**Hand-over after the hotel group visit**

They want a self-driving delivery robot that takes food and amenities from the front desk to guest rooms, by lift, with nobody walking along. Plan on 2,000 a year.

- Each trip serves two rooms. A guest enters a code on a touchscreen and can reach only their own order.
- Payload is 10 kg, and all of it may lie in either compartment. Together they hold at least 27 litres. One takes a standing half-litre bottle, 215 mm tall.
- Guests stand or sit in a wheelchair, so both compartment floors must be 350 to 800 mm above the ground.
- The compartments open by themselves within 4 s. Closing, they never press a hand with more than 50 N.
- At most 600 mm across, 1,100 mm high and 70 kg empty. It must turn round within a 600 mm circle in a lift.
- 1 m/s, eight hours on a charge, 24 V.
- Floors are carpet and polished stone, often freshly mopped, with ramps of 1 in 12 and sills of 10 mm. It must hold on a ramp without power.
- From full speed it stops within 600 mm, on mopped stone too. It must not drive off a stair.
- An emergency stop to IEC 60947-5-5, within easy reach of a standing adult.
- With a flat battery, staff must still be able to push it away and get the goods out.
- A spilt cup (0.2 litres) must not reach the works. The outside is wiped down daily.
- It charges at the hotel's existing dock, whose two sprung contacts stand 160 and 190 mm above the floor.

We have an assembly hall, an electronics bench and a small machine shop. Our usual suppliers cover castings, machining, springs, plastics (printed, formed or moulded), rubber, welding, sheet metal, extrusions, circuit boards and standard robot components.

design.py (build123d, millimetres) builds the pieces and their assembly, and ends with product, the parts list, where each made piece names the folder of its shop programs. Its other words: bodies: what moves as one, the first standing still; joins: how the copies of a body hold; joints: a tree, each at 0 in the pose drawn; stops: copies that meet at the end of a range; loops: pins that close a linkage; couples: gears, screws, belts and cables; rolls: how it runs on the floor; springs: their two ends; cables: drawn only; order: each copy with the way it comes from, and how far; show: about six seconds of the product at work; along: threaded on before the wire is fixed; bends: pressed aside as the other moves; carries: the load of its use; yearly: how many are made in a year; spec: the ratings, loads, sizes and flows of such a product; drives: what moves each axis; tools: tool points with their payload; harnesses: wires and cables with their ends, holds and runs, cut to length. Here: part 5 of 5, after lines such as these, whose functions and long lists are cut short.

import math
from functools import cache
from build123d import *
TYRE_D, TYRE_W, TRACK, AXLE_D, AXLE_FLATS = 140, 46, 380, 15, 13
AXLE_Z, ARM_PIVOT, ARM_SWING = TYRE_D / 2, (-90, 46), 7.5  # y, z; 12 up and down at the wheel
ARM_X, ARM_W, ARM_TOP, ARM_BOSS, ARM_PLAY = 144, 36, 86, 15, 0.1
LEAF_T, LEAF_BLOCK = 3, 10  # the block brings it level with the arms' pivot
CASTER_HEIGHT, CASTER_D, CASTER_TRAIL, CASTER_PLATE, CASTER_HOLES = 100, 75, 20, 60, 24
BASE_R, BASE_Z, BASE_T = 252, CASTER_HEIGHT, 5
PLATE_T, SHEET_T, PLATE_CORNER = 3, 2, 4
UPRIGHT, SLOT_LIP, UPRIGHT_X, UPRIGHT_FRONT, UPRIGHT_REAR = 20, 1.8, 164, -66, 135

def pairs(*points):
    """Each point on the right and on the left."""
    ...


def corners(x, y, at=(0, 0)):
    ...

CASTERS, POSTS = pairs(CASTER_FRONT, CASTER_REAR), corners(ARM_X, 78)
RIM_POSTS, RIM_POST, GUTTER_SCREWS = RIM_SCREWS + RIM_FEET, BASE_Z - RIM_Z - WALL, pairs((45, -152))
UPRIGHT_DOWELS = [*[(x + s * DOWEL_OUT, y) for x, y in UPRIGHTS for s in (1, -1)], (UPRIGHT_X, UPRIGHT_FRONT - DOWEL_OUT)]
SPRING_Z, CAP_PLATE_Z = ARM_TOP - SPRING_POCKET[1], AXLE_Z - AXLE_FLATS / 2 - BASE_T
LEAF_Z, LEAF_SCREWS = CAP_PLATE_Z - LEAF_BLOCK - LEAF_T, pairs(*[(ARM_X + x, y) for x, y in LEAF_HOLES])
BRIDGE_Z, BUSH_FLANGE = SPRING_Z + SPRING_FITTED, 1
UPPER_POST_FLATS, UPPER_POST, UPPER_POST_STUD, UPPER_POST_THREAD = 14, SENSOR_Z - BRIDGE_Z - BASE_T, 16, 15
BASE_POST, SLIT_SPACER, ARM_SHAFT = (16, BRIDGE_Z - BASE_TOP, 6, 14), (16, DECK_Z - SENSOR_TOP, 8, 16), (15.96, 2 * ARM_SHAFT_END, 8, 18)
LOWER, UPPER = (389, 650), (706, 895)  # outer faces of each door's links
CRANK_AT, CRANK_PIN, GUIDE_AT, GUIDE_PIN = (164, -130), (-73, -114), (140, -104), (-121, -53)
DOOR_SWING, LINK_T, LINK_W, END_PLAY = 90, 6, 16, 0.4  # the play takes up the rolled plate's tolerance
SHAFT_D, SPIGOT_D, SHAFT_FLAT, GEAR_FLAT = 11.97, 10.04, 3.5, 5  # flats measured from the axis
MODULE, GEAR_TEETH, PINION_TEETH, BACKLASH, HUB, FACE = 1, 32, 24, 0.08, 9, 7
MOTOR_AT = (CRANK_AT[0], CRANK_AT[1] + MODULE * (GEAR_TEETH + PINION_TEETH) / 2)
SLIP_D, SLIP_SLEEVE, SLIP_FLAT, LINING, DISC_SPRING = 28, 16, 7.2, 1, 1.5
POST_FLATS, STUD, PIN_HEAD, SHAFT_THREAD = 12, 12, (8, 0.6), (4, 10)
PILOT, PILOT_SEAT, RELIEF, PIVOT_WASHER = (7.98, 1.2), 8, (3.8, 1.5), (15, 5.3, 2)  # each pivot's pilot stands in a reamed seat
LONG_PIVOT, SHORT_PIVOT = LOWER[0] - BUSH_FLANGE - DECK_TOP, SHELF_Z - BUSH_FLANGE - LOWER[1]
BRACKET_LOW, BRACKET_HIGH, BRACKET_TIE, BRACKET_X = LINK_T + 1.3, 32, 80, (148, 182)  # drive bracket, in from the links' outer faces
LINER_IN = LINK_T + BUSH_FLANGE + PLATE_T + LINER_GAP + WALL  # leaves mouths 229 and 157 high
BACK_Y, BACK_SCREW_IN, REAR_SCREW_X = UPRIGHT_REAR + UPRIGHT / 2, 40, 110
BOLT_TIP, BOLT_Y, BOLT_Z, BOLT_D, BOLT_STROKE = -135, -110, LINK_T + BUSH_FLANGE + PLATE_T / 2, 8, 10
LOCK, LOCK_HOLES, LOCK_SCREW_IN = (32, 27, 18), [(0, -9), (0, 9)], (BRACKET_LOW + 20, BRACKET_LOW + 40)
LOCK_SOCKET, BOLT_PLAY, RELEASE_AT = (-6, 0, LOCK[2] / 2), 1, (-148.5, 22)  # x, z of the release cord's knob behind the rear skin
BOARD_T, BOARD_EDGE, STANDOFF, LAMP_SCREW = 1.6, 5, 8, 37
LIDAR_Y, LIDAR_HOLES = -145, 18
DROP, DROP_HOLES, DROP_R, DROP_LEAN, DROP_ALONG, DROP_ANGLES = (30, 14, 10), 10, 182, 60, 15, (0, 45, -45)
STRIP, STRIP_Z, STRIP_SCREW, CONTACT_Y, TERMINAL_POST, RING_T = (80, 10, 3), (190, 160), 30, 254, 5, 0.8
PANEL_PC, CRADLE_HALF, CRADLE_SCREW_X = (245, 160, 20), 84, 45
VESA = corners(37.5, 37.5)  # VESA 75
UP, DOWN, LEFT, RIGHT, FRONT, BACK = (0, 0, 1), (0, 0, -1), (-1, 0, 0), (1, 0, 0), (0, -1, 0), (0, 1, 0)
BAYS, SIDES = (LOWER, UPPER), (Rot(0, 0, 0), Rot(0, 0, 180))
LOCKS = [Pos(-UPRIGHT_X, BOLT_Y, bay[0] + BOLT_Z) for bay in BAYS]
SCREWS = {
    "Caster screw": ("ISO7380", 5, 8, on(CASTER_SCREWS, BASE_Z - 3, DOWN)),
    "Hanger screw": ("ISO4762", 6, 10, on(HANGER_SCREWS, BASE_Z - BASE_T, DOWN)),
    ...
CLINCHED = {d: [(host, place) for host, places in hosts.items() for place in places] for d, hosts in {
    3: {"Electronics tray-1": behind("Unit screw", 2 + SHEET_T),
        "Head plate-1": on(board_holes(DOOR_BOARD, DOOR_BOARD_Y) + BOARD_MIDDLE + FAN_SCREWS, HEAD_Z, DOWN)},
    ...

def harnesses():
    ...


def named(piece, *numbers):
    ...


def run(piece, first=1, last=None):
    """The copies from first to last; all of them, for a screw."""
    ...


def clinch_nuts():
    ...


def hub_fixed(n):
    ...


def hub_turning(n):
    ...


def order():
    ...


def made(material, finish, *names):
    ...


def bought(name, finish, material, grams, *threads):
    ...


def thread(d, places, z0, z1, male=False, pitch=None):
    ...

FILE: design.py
def pieces():
    centre = [(0, 0)]
    hub = "servo hub motor 5.5 inch 24 V 150 W, 5 N m, with 1024-line encoder, spring-applied 3 N m brake and tyre"
    caster = "twin-wheel swivel castor 75 mm, polyurethane treads, plate 60 x 60, 600 N"
    gearmotor = "DC gear motor 28 mm 24 V 10 W, 369:1, 8 rpm, 2 N m, with Hall encoder"
    strip = "addressable constant-current RGB LED strip 24 V 3 W, 10 mm wide, self-adhesive, with socket"
    stop = "emergency stop button 22 mm, latching, 2 NC, 24 V 3 A"
    lock = "solenoid bolt actuator 24 V 8 W, 10 mm stroke, 3 N, spring-extended, with bolt switch, release cord and socket"
    ring = bought("rubber ring 9.6 x 18 x 6", "black rubber", "rubber", 1.3)
    buffer = bought("rubber buffer 20 x 8, M6 stud", "black rubber", "rubber", 7, thread(6, centre, 0, 6, True))
    small_bush = bought("flanged polymer plain bush 6 x 8 x 7", "dark grey plastic", "PA6", 0.3)
    listed = {
        **made("ABS", "#f1f1ee plastic", "Skirt", "Front hatch", "Side hatch", "Charging hatch", "Shoulder", "Collar", "Right skin", "Left skin", "Rear skin",
               "Sill", "Gutter", "Band rail", "Pod", "Lower liner", "Upper liner"),
        **made("PC-ABS", "#f1f1ee plastic", "Lower door", "Upper door"),
        **made("PC-ABS", "#7b7e80 plastic", "Cap", "Brow"),
        **made("ABS", "#8b8f90 plastic", "Badge"),
        **made("ABS", "#262626 plastic", "Lower rim"),
        **made("PC", "#fffbe8 plastic", "Right diffuser", "Left diffuser", "Front diffuser"),
        **made("acrylic", "#10dca8 plastic", "Badge ring"),
        **made("acrylic", "#fffbe8 plastic", "Lamp lens", "Cabin lens"),
        **made("acrylic", "#1c1a1e plastic", "Sensor window", "Brow window", "Rear insert"),
        **made("mild steel S235", "zinc steel", "Base plate", "Axle cap", "Spring bridge", "Battery strap", "Electronics tray", "Sensor plate", "Sensor bracket", "Deck",
               "Shelf", "Head plate", "Lower back plate", "Upper back plate", "Lower drive bracket", "Upper drive bracket", "Screen cradle", "Camera bracket",
               "Lidar plate", "Lock bracket", "Arm hanger", "Battery stop"),
        **made("structural steel S355", "zinc steel", "Crank", "Guide link"),
        **made("aluminium 5052-H32", "aluminium", "Lower carrier", "Upper carrier", "Cargo tray"),
        **made("aluminium 6061-T6", "aluminium", "Swing arm", "Base post", "Leaf block"),
        **made("aluminium 6063-T6", "aluminium", "Upright", "Skid"),
        **made("free-cutting steel 11SMnPb30", "zinc steel", "Slit spacer", "Upper post"),
        **made("stainless steel 303", "stainless steel", "Link pin", "Long pivot", "Short pivot", "Stop post", "Rebound post"),
        **made("steel C45", "blackened steel", "Door gear", "Door pinion", "Lower shaft", "Upper shaft", "Arm shaft"),
        **made("spring steel", "steel", "Spring", "Roll leaf"),
        **made("brass C260", "nickel", "Charging strip"),
        **made("foam", "black rubber", "Screen gasket", "Battery pad"),
        **made("felt", "grey felt", "Battery mat"),
        **made("rubber EPDM", "black rubber", "Lower seal", "Upper seal"),
        **made("FR4", "green plastic", "Power board", "Door board", "Lamp board"),
        "Hub stator": bought(hub, "steel", "steel", 1050),
        "Hub magnets": bought(hub, "nickel", "steel", 170),
        "Hub encoder": bought(hub, "green plastic", "FR4", 12),
        "Hub brake": bought(hub, "steel", "steel", 220),
        "Hub brake disc": bought(hub, "steel", "steel", 30),
        "Hub bearing inner ring": bought(hub, "steel", "steel", 13),
        "Hub bearing outer ring": bought(hub, "steel", "steel", 17),
        "Hub rotor": bought(hub, "aluminium", "aluminium", 600),
        "Tyre": bought(hub, "black rubber", "rubber", 300),
        "Caster plate": bought(caster, "zinc steel", "steel", 140),
        "Caster fork": bought(caster, "zinc steel", "steel", 105),
        "Caster wheels": bought(caster, "grey plastic", "PA6", 130),
        "Gearmotor": bought(gearmotor, "steel", "steel", 260, thread(3, pairs((11, 0)), 0, -7)),
        "Gearmotor shaft": bought(gearmotor, "steel", "steel", 7),
        "Battery": bought("lithium-ion battery pack 24 V 50 Ah with protection board, thermistor and RS485 gauge", "#2a62b8 plastic", "ABS", 6500),
        "Navigation computer": bought("fanless navigation computer 12 V 15 W with inertial sensor, CAN, RS485 and analogue inputs", "dark grey paint", "aluminium", 650),
        "Servo driver": bought("dual servo driver 24 V 2 x 15 A, CAN, with logic supply, stop input and brake outputs", "black paint", "aluminium", 450),
        "Lidar": bought("2D lidar 25 m, 5 V 2 W", "black plastic", "PC", 190, thread(3, corners(LIDAR_HOLES, LIDAR_HOLES), 0, 7)),
        "Depth sensor": bought("time-of-flight depth sensor 5 V 1 W with lead", "black plastic", "ABS", 20, thread(3, pairs((18, 0)), 0, 6)),
        "Depth camera": bought("stereo depth camera module 5 V 2 W with lead", "black plastic", "aluminium", 35, thread(3, pairs((18, 0)), 0, 6)),
        "Drop sensor": bought("time-of-flight range sensor 7.5 m, 2 degree beam, 5 V 0.1 W, with socket", "black plastic", "ABS", 5, thread(3, pairs((DROP_HOLES, 0)), 0, 3.5)),
        "Dock receiver": bought("infrared docking receiver M18, two eyes, 12 V 0.1 W, with socket", "black plastic", "PC", 8, thread(18, centre, 0, -20, True, 1)),
        "Rear sonar": bought("ultrasonic range sensor M18, 1.5 m, 12 V 0.3 W, with socket", "black plastic", "PBT-GF30", 10, thread(18, centre, 0, -20, True, 1)),
        "Sensor nut": bought("panel nut M18 x 1", "black plastic", "PA6", 1, thread(18, centre, 0, 4, pitch=1)),
        "Slip hub": bought("slip hub 28 mm, bore 12, 1 to 5 N m", "blackened steel", "steel", 40, thread(SLIP_SLEEVE, centre, HUB + FACE + LINING, HUB + FACE + LINING + 7, True, 1),
                           [{"male": False, "d": 4, "pitch": 0.7, "from": [SLIP_D / 2, 0, HUB / 2], "to": [GEAR_FLAT, 0, HUB / 2]}]),
        "Slip lining": bought("friction washer 16 x 28 x 1", "brown plastic", "bakelite", 0.7),
        "Slip plate": bought("keyed pressure washer 16 x 28 x 1", "blackened steel", "steel", 3),
        "Slip spring": bought("disc spring 16.3 x 28 x 0.8, 350 N as set", "blackened steel", "spring steel", 2.5),
        "Slip nut": bought("self-locking adjusting nut M16 x 1", "blackened steel", "steel", 7, thread(SLIP_SLEEVE, centre, 0, 4, pitch=1)),
        "Release knob": bought("pull knob for 1.5 mm cord, crimped on", "#c8201a plastic", "PA6", 1),
        "Touchscreen": bought("10.1 inch touch panel computer 12 V 12 W with Wi-Fi, 4G and amplifier", "#2b2622 plastic", "aluminium", 850, thread(4, VESA, -PANEL_PC[2], 8 - PANEL_PC[2])),
        "Speaker": bought("box speaker 8 ohm 3 W with adhesive gasket and lead", "black plastic", "ABS", 70),
        "Aerial": bought("self-adhesive 4G and Wi-Fi aerial with lead", "black plastic", "ABS", 12),
        "Microphone bar": bought("self-adhesive microphone array 5 V 0.2 W with lead", "black plastic", "ABS", 10),
        "End switch": bought("inductive proximity sensor M5, 1.5 mm range, 5 to 30 V, NPN, with lead", "stainless steel", "stainless steel", 4, thread(5, centre, -0.5, 25.5, True, 0.5)),
        **{f"{side} light strip": bought(strip, "white plastic", "silicone", 12) for side in ("Right", "Left", "Front")},
        "Stop button": bought(stop, "#c8201a plastic", "PA6", 45, thread(22, centre, 0, -14, True, 1)),
        "Stop button nut": bought("panel nut M22 x 1", "black plastic", "PA6", 3, thread(22, centre, 0, 5, pitch=1)),
        "Main switch": {"bought": "SWITCH rocker"},
        "Bump stop": buffer, "Spring seat": buffer, "Rebound stop": ring, "Door pad": ring,
        "Lock": bought(lock, "zinc steel", "steel", 65, thread(3, LOCK_HOLES, -LOCK[2] / 2, 6 - LOCK[2] / 2)),
        "Lock bolt": bought(lock, "steel", "steel", 13),
        "Bumper strip": bought("self-adhesive flat sensing edge 20 x 3.5, 820 long, 24 V 0.1 A, with lead", "#e4e6ea plastic", "TPE", 55),
        "Side buffer": bought("rubber buffer 20 x 8, M6 x 12 stud", "black rubber", "rubber", 8, thread(6, centre, 0, 12, True)),
        "Rim post": bought("steel hex standoff M6 x 70, male and female", "zinc steel", "steel", 46, thread(6, centre, RIM_POST, RIM_POST + 8, True), thread(6, centre, 0, 14)),
        "Rim sleeve": bought("knurled compression limiter insert for M6, 8 x 3", "zinc steel", "steel", 0.4),
        "Reserve pack": bought("NiMH battery pack 24 V 0.3 Ah in a case with lugs, with resettable 1.5 A fuse and lead", "black plastic", "ABS", 160),
        "Release button": bought("momentary push button 16 mm, 1 NO, 24 V 3 A", "black plastic", "PA6", 12, thread(16, centre, 0, -12, True, 1)),
        "Release button nut": bought("panel nut M16 x 1", "black plastic", "PA6", 1, thread(16, centre, 0, 3, pitch=1)),
        "Liner pin": bought("aluminium spacer sleeve 4.3 x 10 x 7", "aluminium", "aluminium", 1.2),
        "Head pin": bought("headed press-in pilot pin 6 x 10, knurled under its head", "stainless steel", "stainless steel", 2.2),
        "Pivot washer": bought("DIN7349 M5 thick washer", "zinc steel", "steel", 2.4),
        "Keeper washer": bought("ISO7093 M6 large washer", "zinc steel", "steel", 2.8),
        "Fan": bought("blower fan 50 x 50 x 15, 12 V 1.2 W, with lead", "black plastic", "PBT-GF30", 28),
        "Tie mount": bought("self-adhesive cable tie mount 19 x 19", "white plastic", "PA6", 0.8),
        "Grommet": bought("rubber grommet for a 32 mm hole", "black rubber", "rubber", 4),
        "Standoff": bought("hex standoff M3 x 8, male and female", "brass", "brass", 2, thread(3, centre, 0, -5, True), thread(3, centre, STANDOFF, 2)),
        "Slot nut": bought("slot nut M4 for 6 mm T-slots, with spring ball", "zinc steel", "steel", 2, thread(4, centre, 0, -3.5)),
        "Crank washer": bought("ISO7093 M4 large washer", "zinc steel", "steel", 1),
        **{f"{name} washer": bought("DIN7349 M4 thick washer", "zinc steel", "steel", 1.2) for name in ("Shelf", "Drive", "Lock bracket", "Skin")},
        "Stop pin washer": {"bought": "ISO7089 M5"}, "Skirt insert": {"bought": "INSERT M4x8"}, **{f"Clinch nut M{d}": {"bought": f"CLINCH M{d}"} for d in CLINCHED},
        "Arm bush": bought("flanged polymer plain bush 16 x 18 x 12", "dark grey plastic", "PA6", 1.2),
        "Shaft bush": bought("flanged polymer plain bush 12 x 14 x 10", "dark grey plastic", "PA6", 0.8),
        "Arm washer": bought("ISO7093 M8 large washer", "zinc steel", "steel", 6),
        "Terminal post": bought("brass hex spacer M3 x 5, tapped through", "brass", "brass", 0.8, thread(3, centre, 0, TERMINAL_POST)),
        "Terminal washer": {"bought": "DIN137 M3"}, "Hanger dowel": {"bought": "ISO2338 8x10"}, "Upright dowel": {"bought": "ISO2338 6x10"},
        "Bracket dowel": {"bought": "ISO2338 6x8"},
        "Link bush": small_bush, "Pivot bush": small_bush,
        "Link clip": {"bought": "DIN6799 5"}, "Pivot clip": {"bought": "DIN6799 5"}, "Cap insert": {"bought": "INSERT M5x8"},
        "Strip nut": {"bought": "ISO4032 M3"}, "Terminal nut": {"bought": "ISO4032 M3"},
        "Pivot nut": {"bought": "ISO7040 M5"}, "Switch nut": {"bought": "ISO4035 M5x0.5"},
        **{name: {"bought": f"{standard} {'M' * (standard != 'TAPPING')}{d}x{length}"} for name, (standard, d, length, _) in SCREWS.items()}}
    listed["Hatch screw"]["finish"] = "zinc steel"
    listed["Long pivot"]["threads"] = thread(5, centre, -LONG_PIVOT - PILOT[1], STUD + 2 - LONG_PIVOT - PILOT[1])
    listed["Short pivot"]["threads"] = thread(5, centre, -SHORT_PIVOT - PILOT[1] - RELIEF[1], -SHORT_PIVOT - STUD, True)
    listed["Upper post"]["threads"] = thread(6, centre, -2, -UPPER_POST_STUD, True)
    listed["Base post"]["threads"] = thread(6, centre, BASE_POST[1], BASE_POST[1] - BASE_POST[3])
    return listed


WHEELS, DOORS = ((1, "right", 1), (2, "left", -1)), ((1, "Lower", LOWER), (2, "Upper", UPPER))


def bodies():
    moving = {"frame": ["Base plate-1"]}
    for n, side, _ in WHEELS:
        moving[f"{side} arm"] = [f"Swing arm-{n}", f"Axle cap-{n}", f"Leaf block-{n}", *hub_fixed(n), *run("Arm bush", 2 * n - 1, 2 * n),
                                 *run("Clamp screw", 4 * n - 3, 4 * n), *named("Leaf screw", n, n + 2)]
        moving[f"{side} wheel"] = hub_turning(n)
    for n in (1, 2, 3, 4):
        moving[f"caster fork {n}"], moving[f"caster wheel {n}"] = [f"Caster fork-{n}"], [f"Caster wheels-{n}"]
        moving[f"guide link {n}"] = [f"Guide link-{n}", f"Link bush-{2 * n}", f"Pivot bush-{n}"]
    for n, level, _ in DOORS:
        moving[f"{level.lower()} crank"] = [f"{level} shaft-1", f"Door gear-{n}", f"Gear set screw-{n}", *named("Link bush", 4 * n - 3, 4 * n - 1),
                                            *[f"Slip {piece}-{n}" for piece in ("hub", "plate", "spring", "nut")],
                                            *[c for piece in ("Crank", "Crank washer", "Crank screw", "Slip lining") for c in run(piece, 2 * n - 1, 2 * n)]]
        moving[f"{level.lower()} door"] = [f"{level} carrier-1", f"{level} door-1", f"{level} seal-1",
                                           *[c for piece in ("Link pin", "Link clip", "Door screw") for c in run(piece, 4 * n - 3, 4 * n)]]
        moving[f"{level.lower()} pinion"] = [f"Gearmotor shaft-{n}", f"Door pinion-{n}", f"Pinion set screw-{n}"]
        moving[f"{level.lower()} bolt"] = [f"Lock bolt-{n}"]
        moving[f"guide link {2 * n}"] += [f"Stop pin-{n}", f"Stop pin washer-{n}"]
    return moving


def hinge(name, parent, at, axis=UP, **more):
    return {"name": name, "type": "hinge", "on": parent, "moves": name, "at": list(at), "axis": list(axis), **more}


def joints():
    tree = []
    for _, side, s in WHEELS:
        tree += [hinge(f"{side} suspension", "frame", (s * ARM_X, *ARM_PIVOT), RIGHT, moves=f"{side} arm", range=[-ARM_SWING, ARM_SWING]),
                 hinge(f"{side} wheel", f"{side} arm", (s * TRACK / 2, 0, AXLE_Z), RIGHT)]
    for n, (x, y) in enumerate(CASTERS, 1):
        tree += [hinge(f"caster fork {n}", "frame", (x, y, BASE_Z - 10)), hinge(f"caster wheel {n}", f"caster fork {n}", (x, y + CASTER_TRAIL, CASTER_D / 2), RIGHT)]
    for n, level, bay in DOORS:
        name = level.lower()
        tree += [{"name": f"{name} bolt", "type": "slide", "on": "frame", "moves": f"{name} bolt", "at": list(LOCKS[n - 1].position), "axis": list(LEFT), "range": [0, BOLT_STROKE]},
                 hinge(f"{name} crank", "frame", (*CRANK_AT, bay[0]), range=[0, DOOR_SWING], after={f"{name} bolt": BOLT_STROKE}),
                 hinge(f"{name} door", f"{name} crank", (*CRANK_PIN, bay[0])),
                 hinge(f"{name} pinion", "frame", (*MOTOR_AT, bay[1] - BRACKET_HIGH)),
                 *[hinge(f"guide link {2 * n - 1 + k}", "frame", (*GUIDE_AT, z)) for k, z in enumerate(bay)]]
    return tree


def joins():
    pressed = [*[(f"Arm bush-{n}", f"Swing arm-{(n + 1) // 2}") for n in (1, 2, 3, 4)], *[(copy, host) for copy, host, _ in clinch_nuts()],
               *[(c, "Base plate-1") for c in run("Hanger dowel", 1, 2)], *[(c, "Deck-1") for c in run("Upright dowel", 1, len(UPRIGHT_DOWELS))],
               *[(c, f"{level} shaft-1") for n, level, _ in DOORS for c in run("Crank", 2 * n - 1, 2 * n)],
               *[(f"Cap insert-{n}", "Cap-1") for n in (1, 2, 3, 4)],  # knurled inserts, melted in
               *[(f"Skirt insert-{n}", f"Skirt-{(n + 3) // 4}") for n in range(1, 9)],  # knurled inserts, melted in
               *[pair for n in (1, 2, 3, 4) for pair in ((f"Link bush-{2 * n - 1}", f"Crank-{n}"), (f"Link bush-{2 * n}", f"Guide link-{n}"), (f"Pivot bush-{n}", f"Guide link-{n}"))],
               *[(c, f"{level} drive bracket-1") for n, level, _ in DOORS for c in run("Shaft bush", 2 * n - 1, 2 * n)],
               *[(c, f"{level} carrier-1") for n, level, _ in DOORS for c in run("Link pin", 4 * n - 3, 4 * n)],
               *[(f"Rebound stop-{n}", f"Rebound post-{n}") for n in (1, 2)], *[(c, "Head plate-1") for c in run("Head pin", 1, 2)],
               *[(f"Rim sleeve-{n}", f"Lower rim-{(n + 5) // 6}") for n in range(1, 13)],
               *[(c, f"{level} drive bracket-1") for n, level, _ in DOORS for c in run("Bracket dowel", 2 * n - 1, 2 * n)],
               *[(f"Door pad-{n}", f"Stop post-{n}") for n in (1, 2)]]
    # Aerial, microphones, speakers, strips, tie mounts, seals, felt and foam are held by adhesive tape
    bonded = [("Sensor window-1", "Shoulder-1"), ("Badge ring-1", "Front diffuser-1"), ("Badge-1", "Badge ring-1"), ("Brow window-1", "Brow-1"),
              ("Aerial-1", "Rear insert-1"), ("Screen gasket-1", "Touchscreen-1"), *[(c, "Base plate-1") for c in run("Battery mat", 1, 2)],
              ("Short pivot-1", "Long pivot-2"),  # thread locker on the stud that clamps the shelf between them
              ("Arm shaft-1", "Arm hanger-1"),  # retaining compound keeps it from turning
              *[pair for n in (1, 2) for pair in ((f"Battery pad-{n}", f"Battery stop-{n}"), (f"Lower rim-{n}", f"Skirt-{n}"), (f"Bumper strip-{n}", f"Skirt-{n}"))],
              ("Tie mount-1", "Electronics tray-1"), *[(c, "Upright-4") for c in run("Tie mount", 2, 5)],
              *[(c, "Cap-1") for c in ("Brow-1", "Rear insert-1", "Microphone bar-1", "Speaker-1", "Speaker-2")],
              *[(f"{side} {piece}-1", host) for side, host in (("Right", "Right skin-1"), ("Left", "Left skin-1"), ("Front", "Band rail-1")) for piece in ("light strip", "diffuser")],
              *[pair for n, level, _ in DOORS for pair in ((f"Lamp lens-{n}", f"Pod-{n}"), (f"Cabin lens-{n}", f"{level} liner-1"), (f"{level} seal-1", f"{level} carrier-1"))]]
    snapped = [("Main switch-1", "Charging hatch-1"), ("Grommet-1", "Sensor plate-1"), ("Grommet-2", "Deck-1")]
    resting = [(f"Cargo tray-{n}", f"{level} liner-1") for n, level, _ in DOORS]
    return [[*pair, how] for how, listed in (("press", pressed), ("glue", bonded), ("snap", snapped), ("rests", resting)) for pair in listed]


product = {
    "name": "Hotel delivery robot",
    "yearly": 2000,
    "pieces": pieces(),
    "bodies": bodies(),
    "joins": joins(),
    "joints": joints(),
    "loops": [{"between": [f"guide link {2 * n - 1 + k}", f"{level.lower()} door"], "at": [*GUIDE_PIN, z], "axis": list(UP)} for n, level, bay in DOORS for k, z in enumerate(bay)],
    "couples": [{"follows": f"{level.lower()} pinion", "drive": f"{level.lower()} crank", "ratio": -GEAR_TEETH / PINION_TEETH, "between": [f"Door pinion-{n}", f"Door gear-{n}"]}
                for n, level, _ in DOORS],
    "stops": [{"joint": f"{level.lower()} crank", "at": DOOR_SWING, "between": [f"Stop pin-{n}", f"Door pad-{n}"]} for n, level, _ in DOORS]
    + [{"joint": f"{side} suspension", "at": at, "between": between} for n, side, _ in WHEELS
       for at, between in ((ARM_SWING, [f"Swing arm-{n}", f"Bump stop-{n}"]), (-ARM_SWING, [f"Swing arm-{n}", f"Rebound stop-{n}"]))],
    "bends": [[f"{level} seal-1", f"{level} liner-1"] for _, level, _ in DOORS],
    "springs": [{"copy": f"Spring-{n}", "from": ["frame", [s * ARM_X, 0, BRIDGE_Z]], "to": [f"{side} arm", [s * ARM_X, 0, SPRING_Z]]} for n, side, s in WHEELS]
    + [{"copy": "Roll leaf-1", "from": ["right arm", [ARM_X, 0, LEAF_Z + LEAF_T]], "to": ["left arm", [-ARM_X, 0, LEAF_Z + LEAF_T]]}],
    # Without power, a pull on the cord draws the bolt, and the door opens by hand against its slip hub.
    "cables": [{"d": 1.5, "finish": "steel", "through": [["frame", [x, y, bay[0] + z], list(BACK)] for x, y, z in (
        (RELEASE_AT[0] - 2, BOLT_Y + LOCK[1] / 2, BOLT_Z + 5), (RELEASE_AT[0], UPRIGHT_FRONT - 16, BOLT_Z + 5), (RELEASE_AT[0], BACK_Y + PLATE_T + 10, RELEASE_AT[1]))]} for bay in BAYS],
    # The doors' rating is what the board's current limit leaves; shut, they are held by the bolts.
    "drives": [*[{"joint": f"{side} wheel", "by": [f"Hub stator-{n}", f"Hub rotor-{n}"], "rated": 5, "peak": 9, "speed": 820, "brake": True} for n, side, _ in WHEELS],
               *[{"joint": f"{level.lower()} crank", "by": [f"Gearmotor-{n}", f"Gearmotor shaft-{n}"], "rated": 2, "peak": 2.5, "speed": 36, "brake": False} for n, level, _ in DOORS],
               # The coil only pulls the bolt in; the lock's own spring throws it
               *[{"joint": f"{level.lower()} bolt", "by": [f"Lock-{n}", f"Lock bolt-{n}"], "rated": 3, "peak": 3, "speed": 100, "brake": False} for n, level, _ in DOORS]],
    "rolls": {"along": list(FRONT), "wheels": [*[[f"{side} wheel", f"Tyre-{n}"] for n, side, _ in WHEELS], *[[f"caster wheel {n}", f"Caster wheels-{n}"] for n in (1, 2, 3, 4)]]},
    "tools": [{"on": f"Cargo tray-{n}", "at": [0, -16, bay[0] + LINER_IN + 4], "payload_kg": 5} for n, _, bay in DOORS],
    "carries": [{"on": [f"Cargo tray-{n}"], "newtons": 100} for n in (1, 2)],  # either compartment may hold the whole 10 kg
    "harnesses": harnesses(),
    "order": order(),
    "show": [{"light": True, "seconds": 0.3}, {"move": {"roll": 500}, "seconds": 1.3},
             {"move": {"right suspension": ARM_SWING / 2, "left suspension": ARM_SWING / 2}, "seconds": 0.2}, {"move": {"right suspension": 0, "left suspension": 0}, "seconds": 0.2},
             *[{"move": {f"upper {joint}": to, f"lower {joint}": to}, "seconds": seconds}
               for joint, to, seconds in (("bolt", BOLT_STROKE, 0.1), ("crank", DOOR_SWING, 2.5), ("crank", 0, 2.5), ("bolt", 0, 0.1))]],
    "spec": {"size": [528, 528, 990], "grams": 60000, "volts": 24, "run_hours": 8},
}
